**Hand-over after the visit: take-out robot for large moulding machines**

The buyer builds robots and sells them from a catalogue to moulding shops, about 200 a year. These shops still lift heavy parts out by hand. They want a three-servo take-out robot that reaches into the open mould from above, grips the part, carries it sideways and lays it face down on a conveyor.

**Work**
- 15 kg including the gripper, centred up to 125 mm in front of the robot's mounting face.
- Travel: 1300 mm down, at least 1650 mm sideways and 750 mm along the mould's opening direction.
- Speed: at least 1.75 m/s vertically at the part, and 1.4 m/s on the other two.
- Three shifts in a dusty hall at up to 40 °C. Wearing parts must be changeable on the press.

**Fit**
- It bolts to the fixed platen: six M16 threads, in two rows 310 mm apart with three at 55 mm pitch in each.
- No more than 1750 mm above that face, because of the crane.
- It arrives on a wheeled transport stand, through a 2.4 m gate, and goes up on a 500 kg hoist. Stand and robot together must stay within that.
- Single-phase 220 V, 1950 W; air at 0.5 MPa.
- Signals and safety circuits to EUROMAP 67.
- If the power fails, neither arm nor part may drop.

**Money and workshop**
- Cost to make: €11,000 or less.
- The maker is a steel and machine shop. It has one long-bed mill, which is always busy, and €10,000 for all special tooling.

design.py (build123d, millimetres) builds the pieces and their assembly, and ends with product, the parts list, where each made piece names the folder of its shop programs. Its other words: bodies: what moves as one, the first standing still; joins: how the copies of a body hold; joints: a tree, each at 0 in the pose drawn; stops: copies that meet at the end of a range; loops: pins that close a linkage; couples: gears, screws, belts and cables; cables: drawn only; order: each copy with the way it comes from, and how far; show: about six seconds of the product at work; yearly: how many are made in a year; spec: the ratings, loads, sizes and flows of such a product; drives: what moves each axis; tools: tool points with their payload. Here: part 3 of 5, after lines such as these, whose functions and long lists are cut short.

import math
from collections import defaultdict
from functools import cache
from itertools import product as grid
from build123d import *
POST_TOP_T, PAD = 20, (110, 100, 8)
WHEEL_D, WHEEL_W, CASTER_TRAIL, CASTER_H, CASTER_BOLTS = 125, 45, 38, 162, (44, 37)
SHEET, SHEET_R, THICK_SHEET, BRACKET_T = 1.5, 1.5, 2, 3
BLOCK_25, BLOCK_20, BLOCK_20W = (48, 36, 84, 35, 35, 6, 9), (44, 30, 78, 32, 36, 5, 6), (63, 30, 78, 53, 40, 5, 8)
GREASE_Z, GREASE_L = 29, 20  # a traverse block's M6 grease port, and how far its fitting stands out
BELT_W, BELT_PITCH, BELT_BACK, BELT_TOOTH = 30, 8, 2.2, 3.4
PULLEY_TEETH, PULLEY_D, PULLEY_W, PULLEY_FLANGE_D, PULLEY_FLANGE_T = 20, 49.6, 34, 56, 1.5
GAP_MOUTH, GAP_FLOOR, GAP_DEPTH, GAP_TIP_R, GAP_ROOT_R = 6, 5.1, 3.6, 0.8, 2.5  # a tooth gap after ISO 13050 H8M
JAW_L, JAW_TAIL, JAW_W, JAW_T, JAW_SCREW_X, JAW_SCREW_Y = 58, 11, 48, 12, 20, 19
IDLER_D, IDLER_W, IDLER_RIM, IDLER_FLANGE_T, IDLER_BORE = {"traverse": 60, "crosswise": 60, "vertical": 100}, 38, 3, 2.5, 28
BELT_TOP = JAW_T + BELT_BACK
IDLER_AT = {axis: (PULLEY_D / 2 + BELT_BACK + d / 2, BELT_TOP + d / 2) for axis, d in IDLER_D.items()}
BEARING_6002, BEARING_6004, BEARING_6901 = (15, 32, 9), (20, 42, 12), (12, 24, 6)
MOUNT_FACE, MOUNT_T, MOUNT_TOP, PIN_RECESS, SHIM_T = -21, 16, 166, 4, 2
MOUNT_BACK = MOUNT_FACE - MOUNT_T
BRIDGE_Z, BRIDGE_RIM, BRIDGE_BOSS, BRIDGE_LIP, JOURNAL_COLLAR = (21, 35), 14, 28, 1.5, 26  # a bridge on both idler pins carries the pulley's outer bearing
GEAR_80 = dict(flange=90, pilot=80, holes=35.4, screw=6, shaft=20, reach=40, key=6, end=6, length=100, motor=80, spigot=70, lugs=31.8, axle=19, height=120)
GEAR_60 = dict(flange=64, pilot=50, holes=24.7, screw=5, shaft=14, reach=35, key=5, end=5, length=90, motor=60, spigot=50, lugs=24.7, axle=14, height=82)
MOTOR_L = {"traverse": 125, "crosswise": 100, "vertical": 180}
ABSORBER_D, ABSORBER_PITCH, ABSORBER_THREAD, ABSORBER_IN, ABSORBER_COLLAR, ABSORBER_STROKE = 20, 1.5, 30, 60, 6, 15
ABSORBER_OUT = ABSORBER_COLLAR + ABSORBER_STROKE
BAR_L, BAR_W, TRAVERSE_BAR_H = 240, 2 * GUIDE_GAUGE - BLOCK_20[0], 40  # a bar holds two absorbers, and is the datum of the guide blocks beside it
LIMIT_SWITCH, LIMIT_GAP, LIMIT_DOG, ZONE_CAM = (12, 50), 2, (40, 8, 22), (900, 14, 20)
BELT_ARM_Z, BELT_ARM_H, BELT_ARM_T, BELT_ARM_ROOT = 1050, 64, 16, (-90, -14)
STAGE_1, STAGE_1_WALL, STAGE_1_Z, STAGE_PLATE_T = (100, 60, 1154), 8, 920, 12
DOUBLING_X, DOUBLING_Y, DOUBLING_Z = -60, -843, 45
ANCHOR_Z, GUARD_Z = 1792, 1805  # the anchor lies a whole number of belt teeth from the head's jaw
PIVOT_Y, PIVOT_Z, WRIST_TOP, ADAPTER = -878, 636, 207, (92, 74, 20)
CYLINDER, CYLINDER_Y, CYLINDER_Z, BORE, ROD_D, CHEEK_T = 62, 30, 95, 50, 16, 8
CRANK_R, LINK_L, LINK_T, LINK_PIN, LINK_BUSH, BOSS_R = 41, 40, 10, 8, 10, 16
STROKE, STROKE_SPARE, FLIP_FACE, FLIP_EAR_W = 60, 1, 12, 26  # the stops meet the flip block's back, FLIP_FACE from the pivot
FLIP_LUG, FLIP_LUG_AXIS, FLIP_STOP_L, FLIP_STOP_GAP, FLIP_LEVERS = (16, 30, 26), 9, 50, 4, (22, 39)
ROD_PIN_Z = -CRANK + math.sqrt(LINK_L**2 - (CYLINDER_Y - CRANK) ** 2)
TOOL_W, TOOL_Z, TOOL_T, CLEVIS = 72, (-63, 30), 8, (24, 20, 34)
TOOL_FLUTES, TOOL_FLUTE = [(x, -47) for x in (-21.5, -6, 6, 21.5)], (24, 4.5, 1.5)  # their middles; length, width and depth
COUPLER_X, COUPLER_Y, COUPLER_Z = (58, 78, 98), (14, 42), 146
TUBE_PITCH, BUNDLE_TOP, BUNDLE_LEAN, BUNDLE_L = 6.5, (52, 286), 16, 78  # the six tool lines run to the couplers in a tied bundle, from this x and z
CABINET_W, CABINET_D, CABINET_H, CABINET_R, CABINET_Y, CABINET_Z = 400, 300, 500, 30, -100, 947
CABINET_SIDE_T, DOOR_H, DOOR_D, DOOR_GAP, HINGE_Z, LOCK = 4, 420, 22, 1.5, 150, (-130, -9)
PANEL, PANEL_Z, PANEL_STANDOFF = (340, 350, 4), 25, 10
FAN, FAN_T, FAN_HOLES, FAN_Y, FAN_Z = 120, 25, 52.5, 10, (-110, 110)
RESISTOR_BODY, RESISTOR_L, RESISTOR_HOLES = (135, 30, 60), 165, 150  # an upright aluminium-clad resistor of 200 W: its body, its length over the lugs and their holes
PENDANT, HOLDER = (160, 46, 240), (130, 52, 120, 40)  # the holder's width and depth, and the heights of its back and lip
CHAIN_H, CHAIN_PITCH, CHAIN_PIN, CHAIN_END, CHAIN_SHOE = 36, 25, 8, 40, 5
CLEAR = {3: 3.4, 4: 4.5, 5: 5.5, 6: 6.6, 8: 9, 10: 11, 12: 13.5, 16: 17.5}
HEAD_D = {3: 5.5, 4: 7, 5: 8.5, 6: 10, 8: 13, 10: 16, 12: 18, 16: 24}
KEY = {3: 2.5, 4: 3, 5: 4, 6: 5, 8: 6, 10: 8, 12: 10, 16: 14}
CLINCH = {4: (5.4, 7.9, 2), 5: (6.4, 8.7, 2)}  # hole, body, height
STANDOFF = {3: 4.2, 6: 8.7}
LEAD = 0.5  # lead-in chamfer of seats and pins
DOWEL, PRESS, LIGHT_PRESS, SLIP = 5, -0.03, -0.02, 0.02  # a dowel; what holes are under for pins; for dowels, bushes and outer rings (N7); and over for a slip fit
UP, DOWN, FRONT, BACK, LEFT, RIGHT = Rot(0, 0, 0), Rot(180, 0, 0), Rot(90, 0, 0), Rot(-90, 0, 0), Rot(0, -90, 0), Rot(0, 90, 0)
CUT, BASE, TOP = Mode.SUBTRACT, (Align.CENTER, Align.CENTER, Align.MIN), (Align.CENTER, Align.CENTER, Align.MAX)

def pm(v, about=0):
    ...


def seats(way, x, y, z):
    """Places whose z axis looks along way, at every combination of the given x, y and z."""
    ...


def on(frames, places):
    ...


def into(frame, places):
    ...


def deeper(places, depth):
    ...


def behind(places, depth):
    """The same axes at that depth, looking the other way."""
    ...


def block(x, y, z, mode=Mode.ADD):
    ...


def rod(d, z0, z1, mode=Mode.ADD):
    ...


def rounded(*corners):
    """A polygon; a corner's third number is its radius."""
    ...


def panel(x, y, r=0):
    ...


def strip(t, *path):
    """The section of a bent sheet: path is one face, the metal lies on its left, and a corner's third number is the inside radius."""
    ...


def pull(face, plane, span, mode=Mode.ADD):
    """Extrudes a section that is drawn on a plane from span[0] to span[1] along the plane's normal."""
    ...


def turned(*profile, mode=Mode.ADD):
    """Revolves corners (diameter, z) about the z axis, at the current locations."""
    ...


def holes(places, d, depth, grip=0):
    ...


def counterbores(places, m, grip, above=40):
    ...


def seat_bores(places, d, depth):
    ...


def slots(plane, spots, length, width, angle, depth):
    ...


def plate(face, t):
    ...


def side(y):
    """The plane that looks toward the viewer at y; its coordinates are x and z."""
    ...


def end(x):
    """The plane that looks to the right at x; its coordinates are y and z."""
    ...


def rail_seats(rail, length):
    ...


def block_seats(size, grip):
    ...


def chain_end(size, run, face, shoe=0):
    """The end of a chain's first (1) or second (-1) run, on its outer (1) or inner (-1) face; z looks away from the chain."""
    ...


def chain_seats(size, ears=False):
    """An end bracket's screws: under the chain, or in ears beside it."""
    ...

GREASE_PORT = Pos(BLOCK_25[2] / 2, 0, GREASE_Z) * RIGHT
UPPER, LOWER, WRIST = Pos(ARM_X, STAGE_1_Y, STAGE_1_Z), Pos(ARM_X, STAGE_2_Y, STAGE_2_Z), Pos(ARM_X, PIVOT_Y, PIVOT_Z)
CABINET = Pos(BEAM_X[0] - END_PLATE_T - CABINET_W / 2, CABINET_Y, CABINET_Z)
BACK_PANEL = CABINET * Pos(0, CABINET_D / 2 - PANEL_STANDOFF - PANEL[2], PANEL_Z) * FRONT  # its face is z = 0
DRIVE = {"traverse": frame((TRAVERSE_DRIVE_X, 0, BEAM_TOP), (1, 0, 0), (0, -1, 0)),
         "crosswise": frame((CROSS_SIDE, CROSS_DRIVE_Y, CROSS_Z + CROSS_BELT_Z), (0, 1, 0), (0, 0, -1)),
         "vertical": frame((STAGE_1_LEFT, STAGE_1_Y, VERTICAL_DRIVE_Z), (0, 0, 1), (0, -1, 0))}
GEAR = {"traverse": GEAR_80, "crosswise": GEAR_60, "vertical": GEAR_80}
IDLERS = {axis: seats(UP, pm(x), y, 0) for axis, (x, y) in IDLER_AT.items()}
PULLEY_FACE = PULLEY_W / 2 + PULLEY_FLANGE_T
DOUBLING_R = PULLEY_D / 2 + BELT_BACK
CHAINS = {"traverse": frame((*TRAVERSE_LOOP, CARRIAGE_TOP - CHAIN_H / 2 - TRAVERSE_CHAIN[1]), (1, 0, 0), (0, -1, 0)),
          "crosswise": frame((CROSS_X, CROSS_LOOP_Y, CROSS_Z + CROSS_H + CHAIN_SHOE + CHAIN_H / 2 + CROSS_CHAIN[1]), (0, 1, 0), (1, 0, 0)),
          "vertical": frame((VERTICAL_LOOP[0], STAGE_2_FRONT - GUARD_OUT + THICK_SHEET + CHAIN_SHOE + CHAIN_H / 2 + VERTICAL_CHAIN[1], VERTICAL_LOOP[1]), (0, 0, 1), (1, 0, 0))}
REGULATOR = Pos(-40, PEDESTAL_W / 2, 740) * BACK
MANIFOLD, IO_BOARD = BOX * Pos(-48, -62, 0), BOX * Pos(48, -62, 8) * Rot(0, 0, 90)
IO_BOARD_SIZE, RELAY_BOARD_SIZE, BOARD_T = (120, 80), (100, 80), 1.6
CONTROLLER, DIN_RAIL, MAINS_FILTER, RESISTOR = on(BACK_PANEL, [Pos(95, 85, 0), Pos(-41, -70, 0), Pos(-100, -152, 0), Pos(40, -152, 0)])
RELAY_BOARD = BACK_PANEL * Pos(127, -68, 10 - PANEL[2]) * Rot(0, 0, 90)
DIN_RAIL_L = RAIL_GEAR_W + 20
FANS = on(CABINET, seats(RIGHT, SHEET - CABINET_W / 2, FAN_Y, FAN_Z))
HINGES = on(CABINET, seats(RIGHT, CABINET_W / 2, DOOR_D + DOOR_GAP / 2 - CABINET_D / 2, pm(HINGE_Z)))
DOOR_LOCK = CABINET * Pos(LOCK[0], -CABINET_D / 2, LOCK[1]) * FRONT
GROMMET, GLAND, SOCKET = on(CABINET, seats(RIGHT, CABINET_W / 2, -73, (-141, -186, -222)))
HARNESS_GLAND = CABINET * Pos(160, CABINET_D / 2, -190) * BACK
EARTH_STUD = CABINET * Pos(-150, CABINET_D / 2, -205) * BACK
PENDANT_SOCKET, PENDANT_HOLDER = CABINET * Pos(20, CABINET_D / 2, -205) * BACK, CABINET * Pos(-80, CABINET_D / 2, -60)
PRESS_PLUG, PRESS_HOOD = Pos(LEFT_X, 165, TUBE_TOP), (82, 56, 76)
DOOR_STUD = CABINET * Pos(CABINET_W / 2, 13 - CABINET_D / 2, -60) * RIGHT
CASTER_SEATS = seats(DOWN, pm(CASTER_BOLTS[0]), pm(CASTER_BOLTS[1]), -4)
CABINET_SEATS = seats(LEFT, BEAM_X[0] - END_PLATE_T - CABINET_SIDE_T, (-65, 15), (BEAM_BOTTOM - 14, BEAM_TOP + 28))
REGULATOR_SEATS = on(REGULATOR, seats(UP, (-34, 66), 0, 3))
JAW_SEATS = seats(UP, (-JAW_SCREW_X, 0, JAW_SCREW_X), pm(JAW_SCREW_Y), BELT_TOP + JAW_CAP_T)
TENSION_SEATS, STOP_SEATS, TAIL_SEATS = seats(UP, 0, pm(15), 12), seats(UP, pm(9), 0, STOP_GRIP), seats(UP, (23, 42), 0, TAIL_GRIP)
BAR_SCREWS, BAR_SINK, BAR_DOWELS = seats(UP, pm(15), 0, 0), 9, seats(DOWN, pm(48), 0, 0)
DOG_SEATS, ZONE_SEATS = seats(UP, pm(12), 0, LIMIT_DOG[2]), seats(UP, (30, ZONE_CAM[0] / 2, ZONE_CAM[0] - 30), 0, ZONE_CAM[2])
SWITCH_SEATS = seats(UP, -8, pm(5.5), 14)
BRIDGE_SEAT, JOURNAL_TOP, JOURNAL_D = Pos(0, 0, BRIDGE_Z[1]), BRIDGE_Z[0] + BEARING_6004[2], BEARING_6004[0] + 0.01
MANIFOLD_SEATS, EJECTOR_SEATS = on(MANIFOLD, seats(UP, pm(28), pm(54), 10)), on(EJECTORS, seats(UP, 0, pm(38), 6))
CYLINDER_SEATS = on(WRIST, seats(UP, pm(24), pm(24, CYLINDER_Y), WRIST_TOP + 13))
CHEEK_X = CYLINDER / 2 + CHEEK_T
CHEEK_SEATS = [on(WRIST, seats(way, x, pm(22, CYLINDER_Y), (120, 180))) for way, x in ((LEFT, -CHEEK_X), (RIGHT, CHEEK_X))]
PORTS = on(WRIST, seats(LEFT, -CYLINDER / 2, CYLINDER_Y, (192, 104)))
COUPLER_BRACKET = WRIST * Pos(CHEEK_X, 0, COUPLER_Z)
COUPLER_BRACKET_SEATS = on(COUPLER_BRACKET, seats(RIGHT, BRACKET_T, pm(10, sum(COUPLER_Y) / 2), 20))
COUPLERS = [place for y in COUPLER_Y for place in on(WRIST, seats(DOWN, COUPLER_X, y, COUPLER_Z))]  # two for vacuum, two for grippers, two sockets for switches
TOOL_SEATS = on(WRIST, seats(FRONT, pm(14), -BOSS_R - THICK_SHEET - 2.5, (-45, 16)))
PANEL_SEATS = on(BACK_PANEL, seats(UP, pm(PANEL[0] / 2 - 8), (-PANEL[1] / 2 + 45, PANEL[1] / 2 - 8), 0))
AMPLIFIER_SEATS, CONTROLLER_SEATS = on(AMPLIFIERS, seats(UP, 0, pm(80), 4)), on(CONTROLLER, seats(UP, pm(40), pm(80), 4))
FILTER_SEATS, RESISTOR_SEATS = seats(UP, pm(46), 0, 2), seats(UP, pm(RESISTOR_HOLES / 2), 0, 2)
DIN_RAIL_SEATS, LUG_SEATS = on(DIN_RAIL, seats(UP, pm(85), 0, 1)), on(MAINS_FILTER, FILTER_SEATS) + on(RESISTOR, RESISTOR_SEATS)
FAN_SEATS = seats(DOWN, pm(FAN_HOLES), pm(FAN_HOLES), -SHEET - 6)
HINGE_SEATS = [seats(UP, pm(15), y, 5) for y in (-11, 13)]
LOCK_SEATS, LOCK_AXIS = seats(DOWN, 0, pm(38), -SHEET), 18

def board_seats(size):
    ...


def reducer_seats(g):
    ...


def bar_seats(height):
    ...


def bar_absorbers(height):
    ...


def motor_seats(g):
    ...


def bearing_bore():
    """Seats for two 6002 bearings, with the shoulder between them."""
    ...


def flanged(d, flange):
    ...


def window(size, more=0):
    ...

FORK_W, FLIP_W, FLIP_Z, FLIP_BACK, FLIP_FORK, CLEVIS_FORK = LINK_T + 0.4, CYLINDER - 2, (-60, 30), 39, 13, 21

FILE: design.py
@cache
def make_clevis():
    w, d, h = CLEVIS
    with BuildPart() as p:
        pull(rounded((-d / 2, -10, 8), (d / 2, -10, 8), (d / 2, h - 10, 1), (-d / 2, h - 10, 1)), end(0), pm(w / 2))
        block(pm(FORK_W / 2), pm(d), (-10, CLEVIS_FORK - 10), CUT)
        holes(seats(RIGHT, w / 2, 0, 0), LINK_PIN + PRESS, w)
        holes(seats(UP, 0, 0, h - 10), 10, h - 20)
    return p.part


@cache
def make_link_guard():
    with BuildPart() as p:
        pull(rounded((-23, -60, 2), (23, -60, 2), (23, 84, 10), (-23, 84, 10)), side(-BOSS_R), (0, THICK_SHEET))
        slots(side(-BOSS_R - THICK_SHEET), [(x, 56) for x in pm(3.5)], 48, 3, 90, THICK_SHEET)
        holes(into(WRIST, TOOL_SEATS), CLEAR[5], THICK_SHEET, 2.5)
    return p.part


@cache
def make_tool_plate():
    w, (z0, z1), face = TOOL_W / 2, TOOL_Z, -BOSS_R - THICK_SHEET - TOOL_T
    half = [(w, z0, 3), (w, -34, 12), (w - 6, -12, 25), (w, 8, 12), (w, z1, 6), (22, z1, 4), (16, z1 - 4, 4)]
    with BuildPart() as p:
        pull(rounded(*half, *((-c[0], *c[1:]) for c in half[::-1])), side(face), (-TOOL_T, 0))
        counterbores(into(WRIST, TOOL_SEATS), 5, 2.5)
        slots(side(face), TOOL_FLUTES, *TOOL_FLUTE[:2], 90, TOOL_FLUTE[2])
        holes(seats(FRONT, pm(27), face, (-55, -35, 4, 20)), 6, TOOL_T)  # the tooling's M6 fixings
        holes(seats(FRONT, pm(20), face, (-24, -8)) + seats(FRONT, pm(8), face, (-30, -16, 2)) + seats(FRONT, 0, face, (-55, -42)), 5, TOOL_T)
    return p.part


@cache
def make_coupler_bracket():
    reach = COUPLER_X[-1] + 11 - CHEEK_X
    with BuildPart() as p:
        pull(strip(BRACKET_T, (0, 28), (0, 0, BRACKET_T), (reach, 0)), side(0), (-COUPLER_Y[1] - 12, 12 - COUPLER_Y[0]))
        holes(into(COUPLER_BRACKET, COUPLER_BRACKET_SEATS), CLEAR[4], BRACKET_T)
        holes(into(COUPLER_BRACKET, COUPLERS), 10.3, BRACKET_T)
    return p.part


# ---------------------------------------------------------------- cabinet
DOOR_EDGE = DOOR_D + DOOR_GAP - CABINET_D / 2
OPENING = DOOR_H / 2 + DOOR_GAP


@cache
def make_cabinet_shell():
    d, h, r = CABINET_D / 2, CABINET_H / 2, CABINET_R - SHEET
    with BuildPart() as p:
        pull(strip(SHEET, (-d, -OPENING), (-d, -h, r), (d, -h, SHEET_R), (d, h, SHEET_R), (-d, h, r), (-d, OPENING)), end(0), pm(CABINET_W / 2))
        holes(into(CABINET, PANEL_SEATS), STANDOFF[6], SHEET, PANEL[2] + PANEL_STANDOFF - SHEET)
        holes(into(CABINET, [HARNESS_GLAND]), 40.5, SHEET)
        holes(into(CABINET, [PENDANT_SOCKET]), 20.5, SHEET)
        holes(into(CABINET, [EARTH_STUD]), 6, SHEET)
        slots(Plane.XY.offset(SHEET - h), [(x, y) for x in (50, 130) for y in range(-60, 100, 15)], 66, 6, 0, SHEET)  # the air leaves here
    return p.part


def cabinet_side(x, t):
    d, h, r = CABINET_D / 2 - SHEET, CABINET_H / 2 - SHEET, CABINET_R - SHEET
    pull(rounded((DOOR_EDGE, -OPENING), (-d, -OPENING), (-d, -h, r), (d, -h, SHEET_R), (d, h, SHEET_R), (-d, h, r), (-d, OPENING), (DOOR_EDGE, OPENING)), end(x), (0, t))


@cache
def make_cabinet_right():
    t, outside = CABINET_SIDE_T, CABINET_W / 2
    with BuildPart() as p:
        cabinet_side(outside - t, t)
        holes(into(CABINET, CABINET_SEATS), CLEAR[8], t)
        holes(into(CABINET, on(HINGES, HINGE_SEATS[1])), 4, t, 5)
        holes(into(CABINET, [GROMMET, GLAND]), 20.5, t)
        holes(into(CABINET, [SOCKET]), 25.5, t)
        holes(into(CABINET, on(GROMMET, seats(UP, pm(14), pm(14), 0))), CLEAR[3], t)  # for a flanged socket in the plug's place
        with BuildSketch(end(outside)) as knockouts:
            for y, z, d in ((32, -146, 20), (97, -146, 20), (90, -203, 46)):
                with Locations((y, z)), PolarLocations(0, 2):
                    SlotArc(Edge.make_circle(d / 2, start_angle=-65, end_angle=65), t)
        extrude(knockouts.sketch, -t, mode=CUT)
    return p.part


@cache
def make_cabinet_left():
    x, edge = -CABINET_W / 2, SHEET + SHEET_R + 2
    with BuildPart() as p:
        cabinet_side(x, SHEET)
        block((x, x + SHEET), (DOOR_EDGE, DOOR_EDGE + edge), pm(OPENING), CUT)
        pull(strip(SHEET, (x, DOOR_EDGE + 10), (x, DOOR_EDGE, SHEET_R), (x + 18, DOOR_EDGE)), Plane.XY, pm(OPENING - 3))  # the lock's cam goes behind this lip
        holes(into(CABINET, FANS), FAN - 6, SHEET)
        holes(into(CABINET, on(FANS, FAN_SEATS)), CLEAR[4], SHEET, 6)
    return p.part


@cache
def make_door():
    w, h, y, relief = CABINET_W / 2, DOOR_H / 2, -CABINET_D / 2, SHEET + SHEET_R + 0.5
    with BuildPart() as p:
        pull(strip(SHEET, (-w, y + DOOR_D), (-w, y, SHEET_R), (w, y, SHEET_R), (w, y + DOOR_D)), Plane.XY, pm(h - relief))
        pull(strip(SHEET, (y + DOOR_D - 6, h), (y, h, SHEET_R), (y, -h, SHEET_R), (y + DOOR_D - 6, -h)), end(0), pm(w - relief))
        pull(panel(pm(10, LOCK[0]), pm(30, LOCK[1]), 3), side(y), (-SHEET, 0), CUT)
        holes(into(CABINET, on(DOOR_LOCK, LOCK_SEATS)), CLEAR[4], SHEET)
        holes(into(CABINET, on(HINGES, HINGE_SEATS[0])), CLINCH[4][0], SHEET, 5)
        holes(into(CABINET, [DOOR_STUD]), 6, SHEET)
    return p.part


@cache
def make_pendant_holder():
    w, d, back, lip = HOLDER
    with BuildPart() as p:
        pull(strip(SHEET, (0, back), (0, 0, SHEET_R), (d, 0, SHEET_R), (d, lip)), end(0), pm(w / 2))
    return p.part


@cache
def make_back_panel():
    t = PANEL[2]
    with BuildPart() as p:
        pull(rounded((-PANEL[0] / 2, -PANEL[1] / 2, 4), (PANEL[0] / 2 - 50, -PANEL[1] / 2, 4), (PANEL[0] / 2, 30 - PANEL[1] / 2, 4), (PANEL[0] / 2, PANEL[1] / 2, 4), (-PANEL[0] / 2, PANEL[1] / 2, 4)), Plane.XY, (-t, 0))
        holes(into(BACK_PANEL, PANEL_SEATS), CLEAR[6], t)
        for places, grip in ((AMPLIFIER_SEATS + CONTROLLER_SEATS, 4), (DIN_RAIL_SEATS, 1), (LUG_SEATS, 2)):
            holes(into(BACK_PANEL, places), 4, t, grip)
        holes(into(BACK_PANEL, on(RELAY_BOARD, board_seats(RELAY_BOARD_SIZE))), STANDOFF[3], t, 10 - t + BOARD_T)
    return p.part


def board(size):
    with BuildPart() as p:
        plate(panel(pm(size[0] / 2), pm(size[1] / 2)), BOARD_T)
        holes(board_seats(size), 3.2, BOARD_T)
    return p.part


@cache
def make_io_board():
    return board(IO_BOARD_SIZE)


@cache
def make_relay_board():
    return board(RELAY_BOARD_SIZE)


# ---------------------------------------------------------------- bought: fasteners and bearings
@cache
def make_screw(standard, m, length):
    d, tip = HEAD_D[m], min(0.6, 0.12 * m)
    shank = [(0, -length), (m - 2 * tip, -length), (m, tip - length)]
    with BuildPart() as p:
        if standard == "ISO4762":
            turned(*shank, (m, 0), (d, 0), (d, 0.9 * m), (d - 0.2 * m, m), (0, m))
            top, key, deep = m, KEY[m], 0.55 * m
        elif standard == "ISO7380":
            d, top, key, deep = {3: 5.7, 4: 7.6, 5: 9.5, 6: 10.5}[m], 0.55 * m, {3: 2, 4: 2.5, 5: 3, 6: 4}[m], 0.3 * m
            turned(*shank, (m, 0), (d, 0), (d, 0.15 * top), (0.85 * d, 0.5 * top), (0.45 * d, top), (0, top))
        elif standard == "ISO10642":
            turned(*shank, (m, -0.62 * m), (2.24 * m, 0), (0, 0))
            top, key, deep = 0, {5: 3, 6: 4, 8: 5}[m], 0.44 * m
        else:
            turned(*shank, (m, 0), (0, 0))
            plate(hexagon(13), 5.3)
            key = 0
        if key:
            pull(hexagon(key), Plane.XY, (top - deep, top), CUT)
    return p.part


def hexagon(flats):
    return rounded(*[(flats / math.sqrt(3) * math.cos(k * math.pi / 3), flats / math.sqrt(3) * math.sin(k * math.pi / 3)) for k in range(6)])


@cache
def make_ring(bore, d, h):
    """A washer, shim, sleeve, bush, standoff or bearing ring, standing on z = 0."""
    with BuildPart() as p:
        rod(d, 0, h)
        rod(bore, 0, h, CUT)
    return p.part


@cache
def make_dowel(d, length):
    with BuildPart() as p:
        turned((0, 0), (0.8 * d, 0), (d, 0.1 * d), (d, length - 0.1 * d), (0.8 * d, length), (0, length))
    return p.part


@cache
def make_clinch_nut(m):
    hole, body, h = CLINCH[m]
    with BuildPart() as p:
        turned((m, -0.9), (hole, -0.9), (hole, 0), (body, 0), (body, h), (m, h))
    return p.part


@cache
def make_nut(d, flats, h):
    with BuildPart() as p:
        plate(hexagon(flats), h)
        rod(d, 0, h, CUT)
    return p.part


@cache
def make_stud(m, length):
    with BuildPart() as p:
        turned((0, 0), (m, 0), (m, length - 0.6), (m - 1.2, length), (0, length))
    return p.part


@cache
def make_spacer(length):
    with BuildPart() as p:
        plate(hexagon(8), length)
        rod(4, -8, 0)
        rod(4, 1, length, CUT)
    return p.part


@cache
def make_buffer(size, stud):
    d, h, m = size
    with BuildPart() as p:
        turned((0, -stud), (m, -stud), (m, 0), (d, 0), (d - 3, h, 4), (0, h))
    return p.part


@cache
def make_absorber():
    """It is tightened on its collar. Body and plunger are one piece."""
    d, out = ABSORBER_D, ABSORBER_OUT
    with BuildPart() as p:
        turned((0, -ABSORBER_IN), (d - 2, -ABSORBER_IN), (d - 2, -ABSORBER_THREAD), (d, -ABSORBER_THREAD), (d, 0), (12, 0), (12, out - 1), (10, out), (0, out))
        plate(hexagon(22), ABSORBER_COLLAR)
    return p.part


@cache
def make_flip_absorber():
    """Its body's end is the stop; the plunger is drawn pushed in."""
    with BuildPart() as p:
        turned((0, 0), (9, 0), (10, LEAD), (10, FLIP_STOP_L - 6), (8, FLIP_STOP_L - 6), (8, FLIP_STOP_L), (0, FLIP_STOP_L))
        for x in ((3, 5), (-5, -3)):
            block(x, pm(5), (FLIP_STOP_L - 5, FLIP_STOP_L), CUT)
    return p.part


# ---------------------------------------------------------------- bought: guides, pulleys, belts, chains
def rail_section(rail, gap=0):
    w, h = rail[0] / 2 + gap, rail[1]
    half = [(w, 0), (w, h - 12.5 + gap), (w - 2.5, h - 10 + gap), (w - 2.5, h - 6.5 - gap), (w, h - 4 - gap), (w, h - 2 + gap), (w - 2, h + gap)]
    return rounded(*half, *((-y, z) for y, z in half[::-1]))


@cache
def make_rail(rail, length):
    with BuildPart() as p:
        pull(rail_section(rail), end(0), (0, length))
        counterbores(rail_seats(rail, length), rail[2], rail[1] - rail[3])
    return p.part


@cache
def make_guide_block(size, rail):
    w, h, length, _, _, m, depth = size
    body, foot = min(w, rail[0] + 25), 5
    with BuildPart() as p:
        pull(rounded((-body / 2, foot, 1), (body / 2, foot, 1), (body / 2, h), (-body / 2, h)), end(0), pm(length / 2 - 12))
        pull(panel(pm(body / 2 - 1), (foot + 0.5, h - 1), 3), end(0), pm(length / 2))  # end caps with wipers
        if w > body:
            block(pm(length / 2 - 12), pm(w / 2), (h - depth, h))
            holes(block_seats(size, 0), CLEAR[m], depth)
            holes(block_seats(size, -depth), 9, h)
        else:
            holes(block_seats(size, 0), m, depth)
        if size == BLOCK_25:
            holes([GREASE_PORT], 6, 7)
        pull(rail_section(rail, 0.05), end(0), pm(length), CUT)
    return p.part


@cache
def toothed_rim():
    """The outline of a pulley: flared gaps with round floors, between teeth with rounded tips."""
    r, half_pitch = PULLEY_D / 2, math.pi / PULLEY_TEETH
    tip = math.sqrt(r**2 - (GAP_MOUTH / 2) ** 2)
    crest = tip * math.cos(half_pitch) + GAP_MOUTH / 2 * math.sin(half_pitch)
    half = [(r - GAP_DEPTH, GAP_FLOOR / 2, GAP_ROOT_R), (tip, GAP_MOUTH / 2, GAP_TIP_R), (crest * math.cos(half_pitch), crest * math.sin(half_pitch))]
    sector = rounded((0, 0), *((c[0], -c[1], *c[2:]) for c in half[::-1]), *half)
    with BuildSketch() as s:
        with PolarLocations(0, PULLEY_TEETH):
            add(sector)
    return s.face()


@cache
def make_pulley(bore):
    """A drive pulley with its flanges, and a keyway to DIN 6885."""
    key, hub, foot = next(g["key"] for g in GEAR.values() if g["shaft"] == bore), bore + 12, MOUNT_BACK + 4
    with BuildPart() as p:
        pull(toothed_rim(), Plane.XY, pm(PULLEY_W / 2))
        for way in (-1, 1):
            rod(PULLEY_FLANGE_D, way * PULLEY_W / 2, way * PULLEY_FACE)
        rod(hub, foot, -PULLEY_FACE)
        seat_bores(seats(DOWN, 0, 0, foot), bore, PULLEY_FACE - foot)
        block((0, bore / 2 + key / 2 - 0.2), pm(key / 2), (foot, PULLEY_FACE), CUT)
    return p.part


@cache
def make_doubling_pulley():
    with BuildPart() as p:
        flanged(IDLER_BORE + 10, PULLEY_FLANGE_D)
        pull(toothed_rim(), Plane.XY, pm(IDLER_W / 2 - IDLER_FLANGE_T))
        bearing_bore()
    return p.part


def belt_teeth(start, stop, centres, way):
    """Edges of a toothed face that runs along x from start to stop, with round teeth that point along y times way."""
    edges, at, y, r = [], start, start[1], GAP_FLOOR / 2
    for x in centres:
        a, b, c, d = ((x + dx, y + way * dy) for dx, dy in ((-GAP_MOUTH / 2, 0), (-r, BELT_TOOTH - r), (r, BELT_TOOTH - r), (GAP_MOUTH / 2, 0)))
        edges += [Edge.make_line(at, a), Edge.make_line(a, b), Edge.make_three_point_arc(b, (x, y + way * BELT_TOOTH), c), Edge.make_line(c, d)]
        at = d
    return edges + [Edge.make_line(at, stop)]


@cache
def make_belt_run(span):
    """An open belt from jaw to jaw; the bight that it makes round the drive is a piece of its own."""
    teeth = range(-3 * BELT_PITCH, span + 4 * BELT_PITCH, BELT_PITCH)
    x0, x1 = -JAW_L / 2, span + JAW_L / 2
    with BuildPart() as p:
        back = Wire.make_polygon([(x1, JAW_T), (x1, BELT_TOP), (x0, BELT_TOP), (x0, JAW_T)], close=False)
        pull(Face(Wire([*belt_teeth((x0, JAW_T), (x1, JAW_T), teeth, -1), *back.edges()])), side(0), pm(BELT_W / 2))
    return p.part


@cache
def make_belt_bight(axis):
    """The bight that travels with the drive: under both idlers and round the pulley, without teeth, and closed along the run's back."""
    (x, y), height, idler, r = IDLER_AT[axis], GEAR[axis]["height"], IDLER_D[axis] / 2, PULLEY_D / 2
    with BuildPart() as p:
        with BuildSketch():
            with Locations((0, height)):
                Circle(r + BELT_BACK)
            add(panel(pm(r + BELT_BACK), (y, height)))
            add(panel(pm(x - 0.3 * idler), (BELT_TOP, y)))
            with Locations(*IDLERS[axis]):
                Circle(idler, mode=CUT)
            with BuildSketch(mode=CUT):
                with Locations((0, height)):
                    Circle(r)
                add(panel(pm(r), (y, height)))
                add(panel(pm(x - 0.55 * idler), (BELT_TOP + 0.4, y)))
                with Locations(*IDLERS[axis]):
                    Circle(idler + BELT_BACK, mode=CUT)
        extrude(amount=BELT_W / 2, both=True)
    return p.part


@cache
def make_doubling_belt():
    """An endless belt of 286 teeth, which are drawn on its straight runs."""
    span, r = STAGE_1[2] - 2 * DOUBLING_Z, PULLEY_D / 2
    phase = [(z - STAGE_1_Z - DOUBLING_Z) % BELT_PITCH for z in (BELT_ARM_Z, ANCHOR_Z)]
    left, right = ([v + k * BELT_PITCH for k in range(3, span // BELT_PITCH - 3)] for v in phase)
    with BuildPart() as p:
        with BuildSketch() as loop:
            with Locations((0, span / 2)):
                SlotCenterToCenter(span, 2 * DOUBLING_R, rotation=90)
            with Locations((0, 0), (0, span)):
                Circle(r, mode=CUT)
            runs = belt_teeth((0, -r), (span, -r), right, 1) + belt_teeth((0, r), (span, r), left, -1)
            add(Face(Wire(runs + [Edge.make_line((x, -r), (x, r)) for x in (0, span)])).rotate(Axis.Z, 90), mode=CUT)
        pull(loop.face(), Plane.XY, pm(BELT_W / 2))
    return p.part


@cache
def make_chain(size, *fixed_end):
    """A cable chain, with the end bracket that stays with it; the links are drawn as one piece that doesn't roll."""
    w, r, first, second = size
    h, wall, turns = CHAIN_H / 2, 4, round(math.pi * r / CHAIN_PITCH)
    links = [Pos(-k * CHAIN_PITCH, way * r) * Rot(0, 0, 90 - 90 * way) for way, run in ((1, first), (-1, second)) for k in range(1, int((run - CHAIN_END) / CHAIN_PITCH) + 1)]
    links += [Rot(0, 0, -180 * k / turns) * Pos(0, r) for k in range(turns + 1)]
    with BuildPart() as p:
        with BuildSketch():
            Circle(r + h)
            Circle(r - h, mode=CUT)
            add(panel((-2 * r, 0), pm(2 * r)), mode=CUT)
            add([panel((-first, 0), pm(h, r)), panel((-second, 0), pm(h, -r))])
            with Locations(*on(links, [Pos(CHAIN_PITCH / 2, y) for y in pm(h)])):
                Rectangle(1.5, 16, mode=CUT)
        extrude(amount=w / 2, both=True)
        block((-2000, 2000), pm(2 * r), pm(w / 2 - wall), CUT)
        with BuildSketch() as bars:
            with Locations(*on(links, [Pos(0, y) for y in pm(h - 2.5)])):
                Rectangle(13, 4)
        extrude(bars.sketch, w / 2 - wall, both=True)
        if fixed_end:
            with Locations(chain_end(size, *fixed_end)):
                Box(CHAIN_END, w, CHAIN_SHOE, align=TOP)
            holes(on(chain_end(size, *fixed_end), chain_seats(size)), 4, CHAIN_SHOE)
        else:
            with Locations((CHAIN_END / 2 - first, r), (CHAIN_END / 2 - second, -r)), Locations(*seats(UP, 0, 0, pm(w / 2))):
                Cylinder(CHAIN_PIN / 2, wall)
    return p.part

@cache
def make_chain_end(size, ears=False):
    """An end bracket, whose cheeks take the last link; the eyes for its pivots are drawn open."""
    w, t = size[0] / 2 + 0.2, CHAIN_SHOE - 0.2
    with BuildPart() as p:
        block(pm(CHAIN_END / 2), pm(w + (16 if ears else 2)), (-t, 0))
        for y in (w + 2, -w):
            pull(rounded((-CHAIN_END / 2, 0), (CHAIN_END / 2, 0), (CHAIN_END / 2, -CHAIN_H, 12), (-CHAIN_END / 2, -CHAIN_H, 12)), side(y), (0, 2))
        slots(side(-w - 2), [(CHAIN_END / 2, -CHAIN_SHOE - CHAIN_H / 2)], CHAIN_END + CHAIN_PIN + 0.1, CHAIN_PIN + 0.1, 0, 2 * w + 4)
        holes(chain_seats(size, ears), CLEAR[5] if ears else 4, t)
    return p.part


# ---------------------------------------------------------------- bought: servos and reducers, with z toward the output
def sun_end(g):
    return -g["length"] / 2 + 10


@cache
def make_reducer(axis):
    g = GEAR[axis]
    flange, length, split = g["flange"], g["length"], g["length"] / 2 + 4
    with BuildPart() as p:
        pull(panel(pm(flange / 2), pm(flange / 2), 5), Plane.XY, (-split if g is GEAR_60 else -14, 0))
        rod(g["motor"] - 2, -length + 26, 0)
        pull(panel(pm(g["motor"] / 2), pm(g["motor"] / 2), 5), Plane.XY, (-length, 26 - length))
        turned((0, 0), (g["pilot"], 0), (g["pilot"], 3 - LEAD), (g["pilot"] - 2 * LEAD, 3), (0, 3))
        rod(g["shaft"] + 10.1, -10, 3, CUT)
        rod(g["motor"] - 23.9, 4.95 - length, -10, CUT)
        rod(g["axle"] + 8, -length, -10, CUT)
        rod(g["spigot"] + 0.03, -length, 3.5 - length, CUT)
        holes(seats(UP, pm(g["holes"]), pm(g["holes"]), 0), g["screw"], 13)
        holes(seats(DOWN, pm(g["lugs"]), pm(g["lugs"]), -length), 5, 14)
    return p.part


def shaft_key(d, key, z):
    block((0, d / 2 + key / 2 - 0.5), pm(key / 2 - 0.01), z)


@cache
def make_reducer_output(axis):
    g = GEAR[axis]
    d, carrier = g["shaft"] - 0.01, g["motor"] - 24
    with BuildPart() as p:
        turned((0, sun_end(g) + 0.5), (carrier, sun_end(g) + 0.5), (carrier, -10.05), (g["shaft"] + 10, -10.05), (g["shaft"] + 10, 4), (d, 4), (d, g["reach"] - LEAD), (d - 2 * LEAD, g["reach"]), (0, g["reach"]))
        shaft_key(g["shaft"], g["key"], (8, g["reach"] - 3))
        rod(g["end"], g["reach"] - 18, g["reach"], CUT)
    return p.part


@cache
def make_reducer_input(axis):
    g = GEAR[axis]
    foot = 5 - g["length"]
    with BuildPart() as p:
        rod(g["motor"] - 24, foot, sun_end(g))
        rod(g["axle"], foot, foot + 28, CUT)
        block((0, g["axle"] / 2 + g["key"] / 2), pm(g["key"] / 2), (foot, foot + 28), CUT)
    return p.part


@cache
def make_servo(axis):
    g, length = GEAR[axis], MOTOR_L[axis]
    w = g["motor"] / 2
    with BuildPart() as p:
        pull(panel(pm(w), pm(w), 5), Plane.XY, (-length, 0))
        holes(motor_seats(g), 19, length, -length)  # flutes for the screws
        turned((0, 0), (g["spigot"], 0), (g["spigot"], 3 - LEAD), (g["spigot"] - 2 * LEAD, 3), (0, 3))
        holes(motor_seats(g), CLEAR[5], 8)
        for z in (-length + 6, -length + 44):  # sockets of the encoder and of the windings
            block(pm(9), (w, w + 12), (z, z + 24))
        rod(g["axle"] + 0.1, 30 - length, 3, CUT)
        rod(w + 0.1, 44 - length, -14, CUT)
    return p.part


@cache
def make_servo_rotor(axis):
    g, length = GEAR[axis], MOTOR_L[axis]
    with BuildPart() as p:
        rod(g["axle"] - 0.01, 31 - length, 30)
        rod(g["motor"] / 2, 44.05 - length, -14.05)
        shaft_key(g["axle"], g["key"], (8, 28))
    return p.part


# ---------------------------------------------------------------- bought: pneumatics and switches
PISTON_Z, PISTON_H, ROD_SHOULDER = 112, 16, ROD_PIN_Z + CLEVIS[2] - 10
REEDS = ((-12, PISTON_Z + PISTON_H / 2), (12, PISTON_Z + PISTON_H / 2 + STROKE - 2 * STROKE_SPARE))


@cache
def make_cylinder():
    """Barrel and both end covers are one piece, without seals."""
    with BuildPart() as p:
        pull(panel(pm(CYLINDER / 2), pm(CYLINDER / 2, CYLINDER_Y), 1), Plane.XY, (CYLINDER_Z, WRIST_TOP))
        with Locations(*seats(UP, pm(12), pm(CYLINDER / 2, CYLINDER_Y), CYLINDER_Z)):  # grooves for the reed switches
            Box(4, 9, WRIST_TOP, align=BASE, mode=CUT)
        with Locations((0, CYLINDER_Y)):
            rod(BORE, PISTON_Z - STROKE_SPARE, PISTON_Z - STROKE_SPARE + PISTON_H + STROKE, CUT)
            rod(ROD_D + 0.06, CYLINDER_Z, PISTON_Z, CUT)
        holes(into(WRIST, CYLINDER_SEATS), 6, 14, 13)
        holes(into(WRIST, CHEEK_SEATS[0] + CHEEK_SEATS[1]), 6, 9, CHEEK_T)
        holes(into(WRIST, PORTS), 9.7, 8)  # G1/8
        holes(into(WRIST, PORTS), 4, 18)
        holes(seats(UP, -16, CYLINDER_Y, (192, 114)), 4, 12)
    return p.part


@cache
def make_piston_rod():
    with BuildPart() as p:
        turned((0, ROD_SHOULDER - 12), (10, ROD_SHOULDER - 12), (10, ROD_SHOULDER), (ROD_D, ROD_SHOULDER), (ROD_D, PISTON_Z), (BORE - 0.06, PISTON_Z), (BORE - 0.06, PISTON_Z + PISTON_H), (0, PISTON_Z + PISTON_H))
    return p.part


@cache
def make_reed_switch():
    with BuildPart() as p:
        block(pm(2), (-4.5, -0.3), pm(11))
    return p.part


@cache
def make_speed_valve():
    with BuildPart() as p:
        turned((4, -6), (9.7, -6), (9.7, 0), (14, 0), (14, 24), (8, 24), (8, 30), (10, 30), (10, 38), (0, 38), (0, 19), (4, 19))
        with Locations(Pos(0, 0, 17) * BACK):
            rod(11, 5, 20)
            rod(4, 0, 20, CUT)
    return p.part


@cache
def make_grease_fitting():
    with BuildPart() as p:
        turned((0, -5), (6, -5), (6, 0), (8, 0), (8, GREASE_L), (0, GREASE_L))
        for z in (0, GREASE_L - 7):
            with BuildSketch(Plane.XY.offset(z)):
                RegularPolygon(5, 6, rotation=30)
            extrude(amount=7)
        with Locations(Pos(0, 0, GREASE_L / 2) * FRONT):
            turned((0, 0), (4, 0), (4, 7), (6, 8), (4, 11), (0, 11))
    return p.part


@cache
def make_axle_cap():
    d = BEARING_6901[1] - 5
    skirt = d + 0.08  # springs into the cheek's bore
    with BuildPart() as p:
        turned((d - 3, -1.8), (d - LEAD, -1.8), (skirt, -1.3), (skirt, 0), (d + 5, 0), (d + 5, 3, 1), (8, 3), (7, 4.5), (0, 4.5), (0, 2), (d - 3, 2))
    return p.part


@cache
def make_cable_tie():
    w, d = TUBE_PITCH + 3, TUBE_PITCH / 2 + 3
    with BuildPart() as p:
        plate(panel(pm(w + 1.1), pm(d + 1.1), 4.1), 3.6)
        pull(panel(pm(w), pm(d), 3), Plane.XY, (0, 3.6), CUT)
        block((w + 0.5, w + 5), pm(2.5), (-1, 4.6))
    return p.part


@cache
def make_coupler():
    with BuildPart() as p:
        turned((6, -16), (8.5, -16), (8.5, -8), (10, -8), (10, 0), (14, 0), (14, 8), (12, 8), (12, 10), (14, 10), (14, 18), (6, 18), (6, 30), (4, 30), (4, -6), (6, -6))
        plate(hexagon(15), 5)
        rod(4, 0, 5, CUT)
    return p.part


@cache
def make_tool_socket():
    with BuildPart() as p:
        turned((0, -16), (8.5, -16), (8.5, -8), (10, -8), (10, 0), (14, 0), (14, 8), (12, 8), (12, 18), (8, 18), (8, 10), (0, 10))
        plate(hexagon(15), 5)
    return p.part


@cache
def make_proximity_switch():
    with BuildPart() as p:
        pull(rounded((-17, 0), (17, 0), (17, 18, 1), (-2, 18), (-2, 14), (-17, 14)), side(0), pm(9))
        holes(SWITCH_SEATS, CLEAR[3], 14)
    return p.part


@cache
def make_limit_switch():
    d, length = LIMIT_SWITCH
    with BuildPart() as p:
        turned((0, -length), (d, -length), (d, -4), (d - 1.5, -4), (d - 1.5, 0), (0, 0))
    return p.part


@cache
def make_pressure_switch():
    with BuildPart() as p:
        plate(panel(pm(15.5), pm(15.5), 2), 24)
        block(pm(11), (-6, 11), (23.5, 24), CUT)  # display
        holes(seats(DOWN, pm(10), 0, 0), 3, 8)
        rod(9, -8, 0)
        rod(4, -8, 10, CUT)
    return p.part


@cache
def make_manifold():
    with BuildPart() as p:
        block(pm(36), pm(60), (0, 10))
        block(pm(36), pm(48), (10, 26))
        with Locations(*seats(UP, 0, [19 * k for k in range(-2, 3)], 26)):
            Box(72, 18, 28, align=BASE)
        holes(into(MANIFOLD, MANIFOLD_SEATS), CLEAR[4], 10)
    return p.part


@cache
def make_ejector():
    with BuildPart() as p:
        block(pm(9), pm(44), (0, 6))
        block(pm(9), pm(31), (6, 42))
        holes(seats(UP, 0, pm(38), 6), CLEAR[4], 6)
    return p.part


@cache
def make_regulator():
    with BuildPart() as p:
        block((-44, 76), pm(14), (0, 3))
        block(pm(26), pm(22), (3, 62))
        with Locations(Pos(0, 0, 36) * FRONT):
            turned((0, -125), (14, -125), (44, -105, 8), (44, 0), (38, 0), (38, 70, 4), (0, 70))
        rod(40, 62, 80)
        block((26, 56), pm(15), (21, 66))  # pressure switch and check valve
        holes(into(REGULATOR, REGULATOR_SEATS), CLEAR[6], 3)
    return p.part


@cache
def make_beacon_base():
    with BuildPart() as p:
        rod(68, 0, 12)
        holes(seats(DOWN, pm(20), 0, 0), 4, 9)
    return p.part


@cache
def make_beacon_lens():
    with BuildPart() as p:
        turned((60, 12), (66, 12), (64, 50, 12), (0, 58), (0, 55), (58, 48, 10))
    return p.part


# ---------------------------------------------------------------- bought: casters
@cache
def make_caster_plate():
    with BuildPart() as p:
        pull(panel(pm(PAD[0] / 2 - 1), pm(PAD[1] / 2 - 2), 8), Plane.XY, (-4, 0))
        turned((0, -4), (74, -4), (74, -11), (20, -11), (20, -20), (30, -20), (30, -25), (0, -25))
        holes(CASTER_SEATS, CLEAR[8], 4)
    return p.part


@cache
def make_caster_fork(brake):
    """The brake's pedal is drawn as one with its fork."""
    axle, gap = WHEEL_D / 2 - CASTER_H, WHEEL_W / 2 + 3
    with BuildPart() as p:
        rod(76, -19.95, -11.05)
        rod(20.1, -20, -11, CUT)
        leg = rounded((24, -19), (-36, -19), (-CASTER_TRAIL - 15, axle - 15, 12), (-CASTER_TRAIL + 13, axle - 15, 12), (22, -52, 30))
        for x in ((gap, gap + 4), (-gap - 4, -gap)):
            pull(leg, end(0), x)
        block(pm(gap + 4), (-36, -20), (-19.95, -15))
        block(pm(gap + 2), (17, 21), (-50, -19))
        if brake:
            pull(strip(3, (-30, -13), (-88, -19, 4), (-94, -44, 4), (-118, -48)), end(0), pm(17))
        with Locations(Pos(0, -CASTER_TRAIL, axle) * RIGHT):
            rod(12, *pm(gap + 12))
            for z in (gap + 4, -gap - 10):
                rod(19, z, z + 6)
    return p.part


@cache
def make_caster_wheel():
    w, hub = WHEEL_W / 2, WHEEL_W / 2 + 2.8
    half = [(12.1, hub), (46, hub), (48, 11, 3), (76, 11, 3), (82, w, 2), (WHEEL_D - 3, w, 9)]
    with BuildPart() as p:
        turned(*half, (WHEEL_D, 0), *((c[0], -c[1], *c[2:]) for c in half[::-1]))
        with PolarLocations(31, 4):
            Box(20, 4, WHEEL_W - 12)
    return p.part


# ---------------------------------------------------------------- bought: in and on the cabinet
def lugged(w, h, d, reach, t, places):
    with BuildPart() as p:
        block(pm(w / 2), pm(h / 2), (0, d))
        block(pm(reach[0]), pm(reach[1]), (0, t))
        holes(places, CLEAR[4], t)
    return p.part


@cache
def make_amplifier():
    with BuildPart() as p:
        add(lugged(50, 148, 150, (25, 86), 4, seats(UP, 0, pm(80), 4)))
        with Locations(*seats(UP, (-11, 11), (-45, 0, 45), 150)):  # plugs for mains, motor, encoder and bus
            Box(14, 34, 12, align=BASE)
    return p.part


@cache
def make_controller():
    with BuildPart() as p:
        add(lugged(120, 148, 60, (60, 86), 4, seats(UP, pm(40), pm(80), 4)))
        with Locations(*seats(UP, (-40, 0, 40), (-45, 45), 60)):
            Box(30, 14, 12, align=BASE)
    return p.part


@cache
def make_lugged_can(h, d):
    return lugged(80, h, d, (52, h / 2), 2, FILTER_SEATS)


@cache
def make_braking_resistor():
    return lugged(*RESISTOR_BODY, (RESISTOR_L / 2, RESISTOR_BODY[1] / 2), 2, RESISTOR_SEATS)


@cache
def make_din_rail():  # EN 60715, 35 x 7.5
    with BuildPart() as p:
        pull(strip(1, (-17.5, 6.5), (-13.5, 6.5), (-13.5, 0), (13.5, 0), (13.5, 6.5), (17.5, 6.5)), end(0), pm(DIN_RAIL_L / 2))
        holes(into(DIN_RAIL, DIN_RAIL_SEATS), CLEAR[4], 1)
    return p.part


@cache
def make_rail_device(w, h, d):
    with BuildPart() as p:
        pull(rounded((-h / 2, 4), (h / 2, 4), (h / 2, d - 14), (22, d - 14), (22, d), (-22, d), (-22, d - 14), (-h / 2, d - 14)), end(0), pm(w / 2))
        block(pm(w), pm(17.55), (6.45, 7.55), CUT)
        block(pm(w), pm(15), (0, 7), CUT)
    return p.part


@cache
def make_fan():
    with BuildPart() as p:
        plate(panel(pm(FAN / 2), pm(FAN / 2), 5), FAN_T)
        rod(FAN - 6, 0, FAN_T, CUT)
        rod(42, 0, FAN_T - 1)
        with PolarLocations(0, 2, angular_range=180):
            Box(FAN - 4, 5, 3, align=BASE)
        with PolarLocations(36, 7), Locations(Pos(0, 0, 14) * Rot(35, 0, 0)):
            Box(36, 24, 1.5)
        holes(FAN_SEATS, 4, 12, SHEET + 6)
    return p.part


@cache
def make_fan_filter():
    with BuildPart() as p:
        pull(panel(pm(FAN / 2 + 2), pm(FAN / 2 + 2), 6), Plane.XY, (-SHEET - 6, -SHEET))
        slots(Plane.XY.offset(-SHEET), [(0, y) for y in range(-40, 41, 10)], 90, 6, 0, 6)
        holes(FAN_SEATS, CLEAR[4], 6)
    return p.part


HINGE_AXIS = 6


@cache
def make_hinge_leaf(way):
    """The leaf on the door (-1) or, with the pin, on the cabinet (1)."""
    with BuildPart() as p:
        block(pm(27), (5.2 * way, (22 if way > 0 else 19) * way), (0, 5))
        with Locations(Pos(0, 0, HINGE_AXIS) * RIGHT):
            for z in ((-27, -13), (13, 27)) if way > 0 else ((-12.9, 12.9),):
                rod(10, *z)
            rod(5, -27, 27) if way > 0 else rod(5.1, -27, 27, CUT)
        for x in ((-27, -13), (13, 27)) if way > 0 else ((-12.9, 12.9),):
            block(x, (3 * way, 7 * way), (1.5, 5))
        holes(HINGE_SEATS[way > 0], CLEAR[4], 5)
    return p.part


LOCK_REACH = DOOR_D + DOOR_GAP + SHEET
CAM_SEAT = Pos(0, LOCK_AXIS, -LOCK_REACH - 3) * DOWN


@cache
def make_lock_body():
    with BuildPart() as p:
        plate(panel(pm(14), pm(48), 4), 7)
        pull(panel(pm(9.8), pm(29.8), 3), Plane.XY, (0.1 - LOCK_REACH, 0))
        block(pm(9), (-36, 30), (4, 7), CUT)
        holes(LOCK_SEATS, 4, 5, SHEET)
        with Locations((0, LOCK_AXIS)):
            rod(8.1, -LOCK_REACH, 7, CUT)
    return p.part


@cache
def make_lock_handle():
    with BuildPart() as p:
        with Locations((0, LOCK_AXIS)):
            rod(8, -LOCK_REACH, 8)
            rod(14, 4.05, 8)
            block(pm(2.8), pm(2.8), (-LOCK_REACH - 2.8, -LOCK_REACH))
        pull(panel(pm(8), (-34, 28), 3), Plane.XY, (7.05, 11))
        holes([CAM_SEAT], 4, 9)
    return p.part


@cache
def make_lock_cam():
    with BuildPart() as p:
        pull(panel((-CABINET_W / 2 - LOCK[0] + 6, 9), pm(9, LOCK_AXIS), 4), Plane.XY, (-LOCK_REACH - 3, -LOCK_REACH))
        block(pm(2.83), pm(2.83, LOCK_AXIS), (-LOCK_REACH - 3, -LOCK_REACH), CUT)
    return p.part


@cache
def make_gland(m, bore):
    with BuildPart() as p:
        turned((bore, -10), (m, -10), (m, 0), (m + 3, 0), (m + 3, 9), (m + 6, 9), (m + 6, 28, 5), (bore, 28))
        plate(hexagon(m + 6), 5)
        rod(bore, 0, 5, CUT)
    return p.part


@cache
def make_cable_bush(d, wall):
    with BuildPart() as p:
        turned((d - 2.4, -wall - 1), (d, -wall - 1), (d, 0), (d + 3, 0), (d + 3, 1.5, 1), (d - 2.4, 1.5))
    return p.part


@cache
def make_edge_trim(size, wall):
    """Lines a window's edge; only one lip of its channel is drawn."""
    with BuildPart() as p:
        pull(window(size), Plane.XY, (-wall, 0))
        plate(window(size, 3), 1.2)
        pull(window(size, -1.2), Plane.XY, (-wall, 1.2), CUT)
    return p.part


@cache
def make_blanking_plug():
    with BuildPart() as p:
        turned((0, -10), (20, -10), (20, 0), (27, 0), (27, 3, 2), (0, 3))
    return p.part


@cache
def make_socket(m):
    with BuildPart() as p:
        turned((0, -10), (m, -10), (m, 0), (m + 5, 0), (m + 5, 4), (22, 4), (22, 8), (27, 8), (27, 20), (20, 22), (18, 44), (0, 44))
    return p.part


@cache
def make_press_plug():
    """The 50-pole plug of EUROMAP 67 in its hood, size 32 A, which takes two inserts of 25 poles."""
    length, w, h = PRESS_HOOD
    with BuildPart() as p:
        pull(rounded((-length / 2, 0), (length / 2, 0), (length / 2, 50, 10), (20, h, 6), (-length / 2, h, 6)), end(0), pm(w / 2))
        with Locations(*seats(RIGHT, 0, pm(25), 10)):
            rod(7, *pm(w / 2 + 6.5))
    return p.part


@cache
def make_pendant():
    """It stands in its holder with screen and keys outward."""
    w, d, h = PENDANT
    with BuildPart() as p:
        pull(panel(pm(w / 2), (0, h), 14), side(0), (-d, 0))
        pull(panel(pm(w / 2 - 18), (95, h - 50), 3), side(d), (0, 1.5), CUT)
        with Locations(*seats(BACK, [24 * k for k in range(-2, 3)], d, (25, 50, 75))):
            Box(16, 14, 0.8, align=TOP, mode=CUT)
        with Locations(Pos(w / 2 - 28, d, h - 26) * BACK):  # stop button
            turned((0, 0), (18, 0), (18, 10), (30, 10), (30, 18, 4), (0, 18))
        block((-w / 2 - 6, -w / 2), (10, d - 10), (100, 170))  # enabling switch
    return p.part


@cache
def make_switch_box():
    with BuildPart() as p:
        plate(panel(pm(65), pm(38), 6), 78)
        fillet(p.edges().group_by(Axis.Z)[-1], 3)
        pull(panel(pm(36), pm(20), 3), Plane.XY, (78, 81))  # the button's bezel
        pull(panel(pm(22, -12), pm(22, 46), 3), end(65), (0, 2))
        for way, x, y, d in ((RIGHT, 65, -12, 40), (RIGHT, 65, 22, 20), (LEFT, -65, 0, 24)):  # a socket and two glands
            with Locations(*seats(way, x, y, 46)):
                turned((0, 0), (d, 0), (d, 14, 3), (0, 14))
    return p.part


@cache
def make_stop_button():
    with BuildPart() as p:
        pull(panel(pm(17), pm(14), 3), Plane.XY, (81, 88))
    return p.part


@cache
def make_mains_plug():
    with BuildPart() as p:
        pull(rounded((-8, 0), (8, 0), (24, -20, 6), (24, -58, 8), (-24, -58, 8), (-24, -20, 6)), side(0), pm(13))
    return p.part


# ---------------------------------------------------------------- assembly plan: each copy's place, its body and its way in
PLACES, BODIES, JOINS = defaultdict(list), {"frame": []}, []
X, Y, Z = Vector(1, 0, 0), Vector(0, 1, 0), Vector(0, 0, 1)


def way_of(place):
    return Vector([round(v, 6) for v in Plane(place).z_dir])


def copies(piece, places, body="frame"):
    names = []
    for place in places if isinstance(places, list) else [places]:
        PLACES[piece].append(place)
        names.append(f"{piece}-{len(PLACES[piece])}")
    BODIES.setdefault(body, []).extend(names)
    return names


def step(names, way=Z, travel=60):
    return [{"put": names, "from": list(way), "travel": travel}]


def then(steps, *moves):
    """The same steps, for pieces that come from the side before they go straight in."""
    return [{"put": s["put"], "path": [list(Vector(s["from"]) * s["travel"]), *map(list, moves)]} for s in steps]


def fit(piece, places, body="frame", way=Z, travel=60, weld=(), press=()):
    """Puts copies of a piece on, welded to or pressed into the copies named."""
    names = copies(piece, places, body)
    JOINS.extend([name, other, how] for how, others in (("weld", weld), ("press", press)) for name in names for other in others)
    return step(names, way, travel)


def along(piece, places, body, travel, sense=1, press=()):
    """Puts each copy on along its own axis."""
    ways = defaultdict(list)
    for place in places:
        ways[tuple(way_of(place) * sense)].append(place)
    return [s for way, same in ways.items() for s in fit(piece, same, body, way, travel, press=press)]


def screws(m, length, places, body="frame", standard="ISO4762", travel=0):
    """Screws in metal are set with medium thread locker, as is the clevis on its rod; it stands in no join."""
    kind = {"ISO4762": "Cap screw", "ISO7380": "Button screw", "ISO10642": "Countersunk screw", "ISO4017": "Hex bolt"}[standard]
    return along(f"{kind} M{m}x{length}", places, body, travel or length + 2)


def buttons(m, length, places, body="frame"):
    return screws(m, length, places, body, "ISO7380")


def group(name, steps, way, travel):
    return [{"group": name, "steps": steps}] + step(["@" + name], way, travel)


def threaded(piece, place, body):
    return [{"put": copies(piece, place, body), "in_place": "threaded"}]


def chain(axis, body, *ends):
    """A cable chain with its end brackets, each of which is (place, body)."""
    name = f"{axis.capitalize()} chain"
    return [{"put": copies(name, CHAINS[axis], body) + [copies(f"{name} end", *at)[0] for at in ends], "in_place": "threaded"}]


def latest(piece):
    return f"{piece}-{len(PLACES[piece])}"


def clinch_nuts(places, body, sheet):
    """M4 nuts that are pressed into the far side of a sheet; places look out of that side."""
    return along("Clinch nut M4", places, body, 6, press=[sheet])


def on_bearings(piece, place, name, carrier, pin_name):
    """An idler or doubling pulley with its two bearings, spacer and pin, set into its mount."""
    way, (_, _, w), ends = way_of(place), BEARING_6002, on(place, seats(DOWN, 0, 0, -IDLER_W / 2) + seats(UP, 0, 0, IDLER_W / 2))
    steps = fit(piece, place, name, way)
    steps += fit("Bearing spacer", place * Pos(0, 0, w - IDLER_W / 2), carrier, way, 35)
    for seat in deeper(ends, w):
        outer, inner = copies("Bearing 6002 outer ring", seat, name), copies("Bearing 6002 inner ring", seat, carrier)
        JOINS.append([outer[0], latest(piece), "press"])
        steps += step(outer + inner, way_of(seat), 15)
    steps += fit(pin_name, place, carrier, way, 50) + fit("Idler spacer", place * Pos(0, 0, MOUNT_FACE), carrier, -way, 10)
    return group(name, steps, way, 50)


def geared_servo(axis, carrier):
    """Reducer and servo on the back of a drive mount."""
    g, way = GEAR[axis], way_of(DRIVE[axis])
    gear = DRIVE[axis] * Pos(0, g["height"], MOUNT_BACK)
    motor, title = gear * Pos(0, 0, -g["length"]), axis.capitalize()
    steps = step(copies(f"{title} reducer", gear, carrier) + copies(f"{title} reducer output", gear, f"{axis} pulley") + copies(f"{title} reducer input", gear, f"{axis} rotor"), -way, 45)
    steps += screws(g["screw"], 20, on(DRIVE[axis], reducer_seats(g)), carrier)
    steps += step(copies(f"{title} servo", motor, carrier) + copies(f"{title} servo rotor", motor, f"{axis} rotor"), -way, 35)
    return steps + screws(5, 20, on(motor, motor_seats(g)), carrier, travel=MOTOR_L[axis] + 20)


def wheels(axis, carrier):
    """The pulley on the reducer's shaft with its journal, the two idlers, and the bridge over all three."""
    g, way, body, idlers = GEAR[axis], way_of(DRIVE[axis]), f"{axis} pulley", on(DRIVE[axis], IDLERS[axis])
    centre, journal = DRIVE[axis] * Pos(0, g["height"], 0), f"Journal {g['shaft']}"
    steps, seat = fit(f"Pulley {g['shaft']}", centre, body, way, 55), centre * Pos(0, 0, BRIDGE_Z[0])
    outer_end = fit(journal, centre, body, way) + step(copies("Bearing 6004 outer ring", seat, carrier) + copies("Bearing 6004 inner ring", seat, body), way, 15)
    JOINS.append([latest("Bearing 6004 inner ring"), latest(journal), "press"])
    steps += group(f"{axis} journal", outer_end, way, 25) + screws(g["end"], 45 if g is GEAR_80 else 50, [centre * Pos(0, 0, JOURNAL_TOP)], body, "ISO10642")
    for k, place in enumerate(idlers, 1):
        steps += on_bearings("Idler 100" if axis == "vertical" else "Idler", place, f"{axis} idler {k}", carrier, "Bridge pin")
    return steps + fit(f"{axis.capitalize()} bridge", DRIVE[axis], carrier, way, 20) + screws(8, 70, on(idlers, [BRIDGE_SEAT]), carrier, "ISO10642")


def belt(axis, jaws, member, carrier):
    """A belt, laid into its jaws; the first jaw's tail points away from it."""
    return threaded(f"{axis.capitalize()} belt", jaws[0] * Rot(0, 0, 180), member) + threaded(f"{axis.capitalize()} belt bight", DRIVE[axis], carrier)


def caps(jaws, member):
    return along("Belt cap", on(jaws, [Pos(0, 0, BELT_TOP)]), member, 20) + screws(5, 30, on(jaws, JAW_SEATS), member)


def stop(place, body, way=None):
    return fit("Stop block", place, body, way or way_of(place), 60 if way else 30) + screws(8, 25, on(place, STOP_SEATS), body)


def bar(piece, place, height, body, plate_name):
    """An absorber bar with both absorbers, on its dowels."""
    steps = along("Dowel 5x16", deeper(on(place, BAR_DOWELS), 8), body, 12, -1, [plate_name])
    unit = fit(piece, place, body) + along("Safety absorber", on(place, bar_absorbers(height)), body, ABSORBER_IN + 2)
    return steps + group(f"{latest(piece)} with absorbers", unit, way_of(place), 30) + screws(8, 30 if height == BAR_W else 45, on(place, bar_seats(height)), body)


def limit_switch(place, seat, body):
    return along("Limit switch", [place], body, 25) + along("Limit switch nut", seat, body, 40)


def dogs(places, body):
    return along("Limit dog", places, body, 10) + screws(4, 30, on(places, DOG_SEATS), body)


def switch(place, body, piece="Proximity switch"):
    return along(piece, [place], body, 20) + screws(3, 20, on(place, SWITCH_SEATS), body)


def earth_point(place, body, sheet):
    """A flush stud in bare metal, with toothed washer and nut; the wires' ring terminals aren't drawn."""
    steps = along("Earth stud", [place * DOWN], body, 25, -1, [sheet])
    return steps + along("Earth washer", behind([place], SHEET), body, 25) + along("Earth nut", behind([place], SHEET + 0.7), body, 25)


def edge_trim(piece, place, body, sheet):
    steps = along(piece, [place], body, 10)
    JOINS.append([latest(piece), sheet, "clamp"])
    return steps


def board_on(piece, place, size, body):
    return along(piece, [place], body, 30) + buttons(3, 6, on(place, board_seats(size)), body)
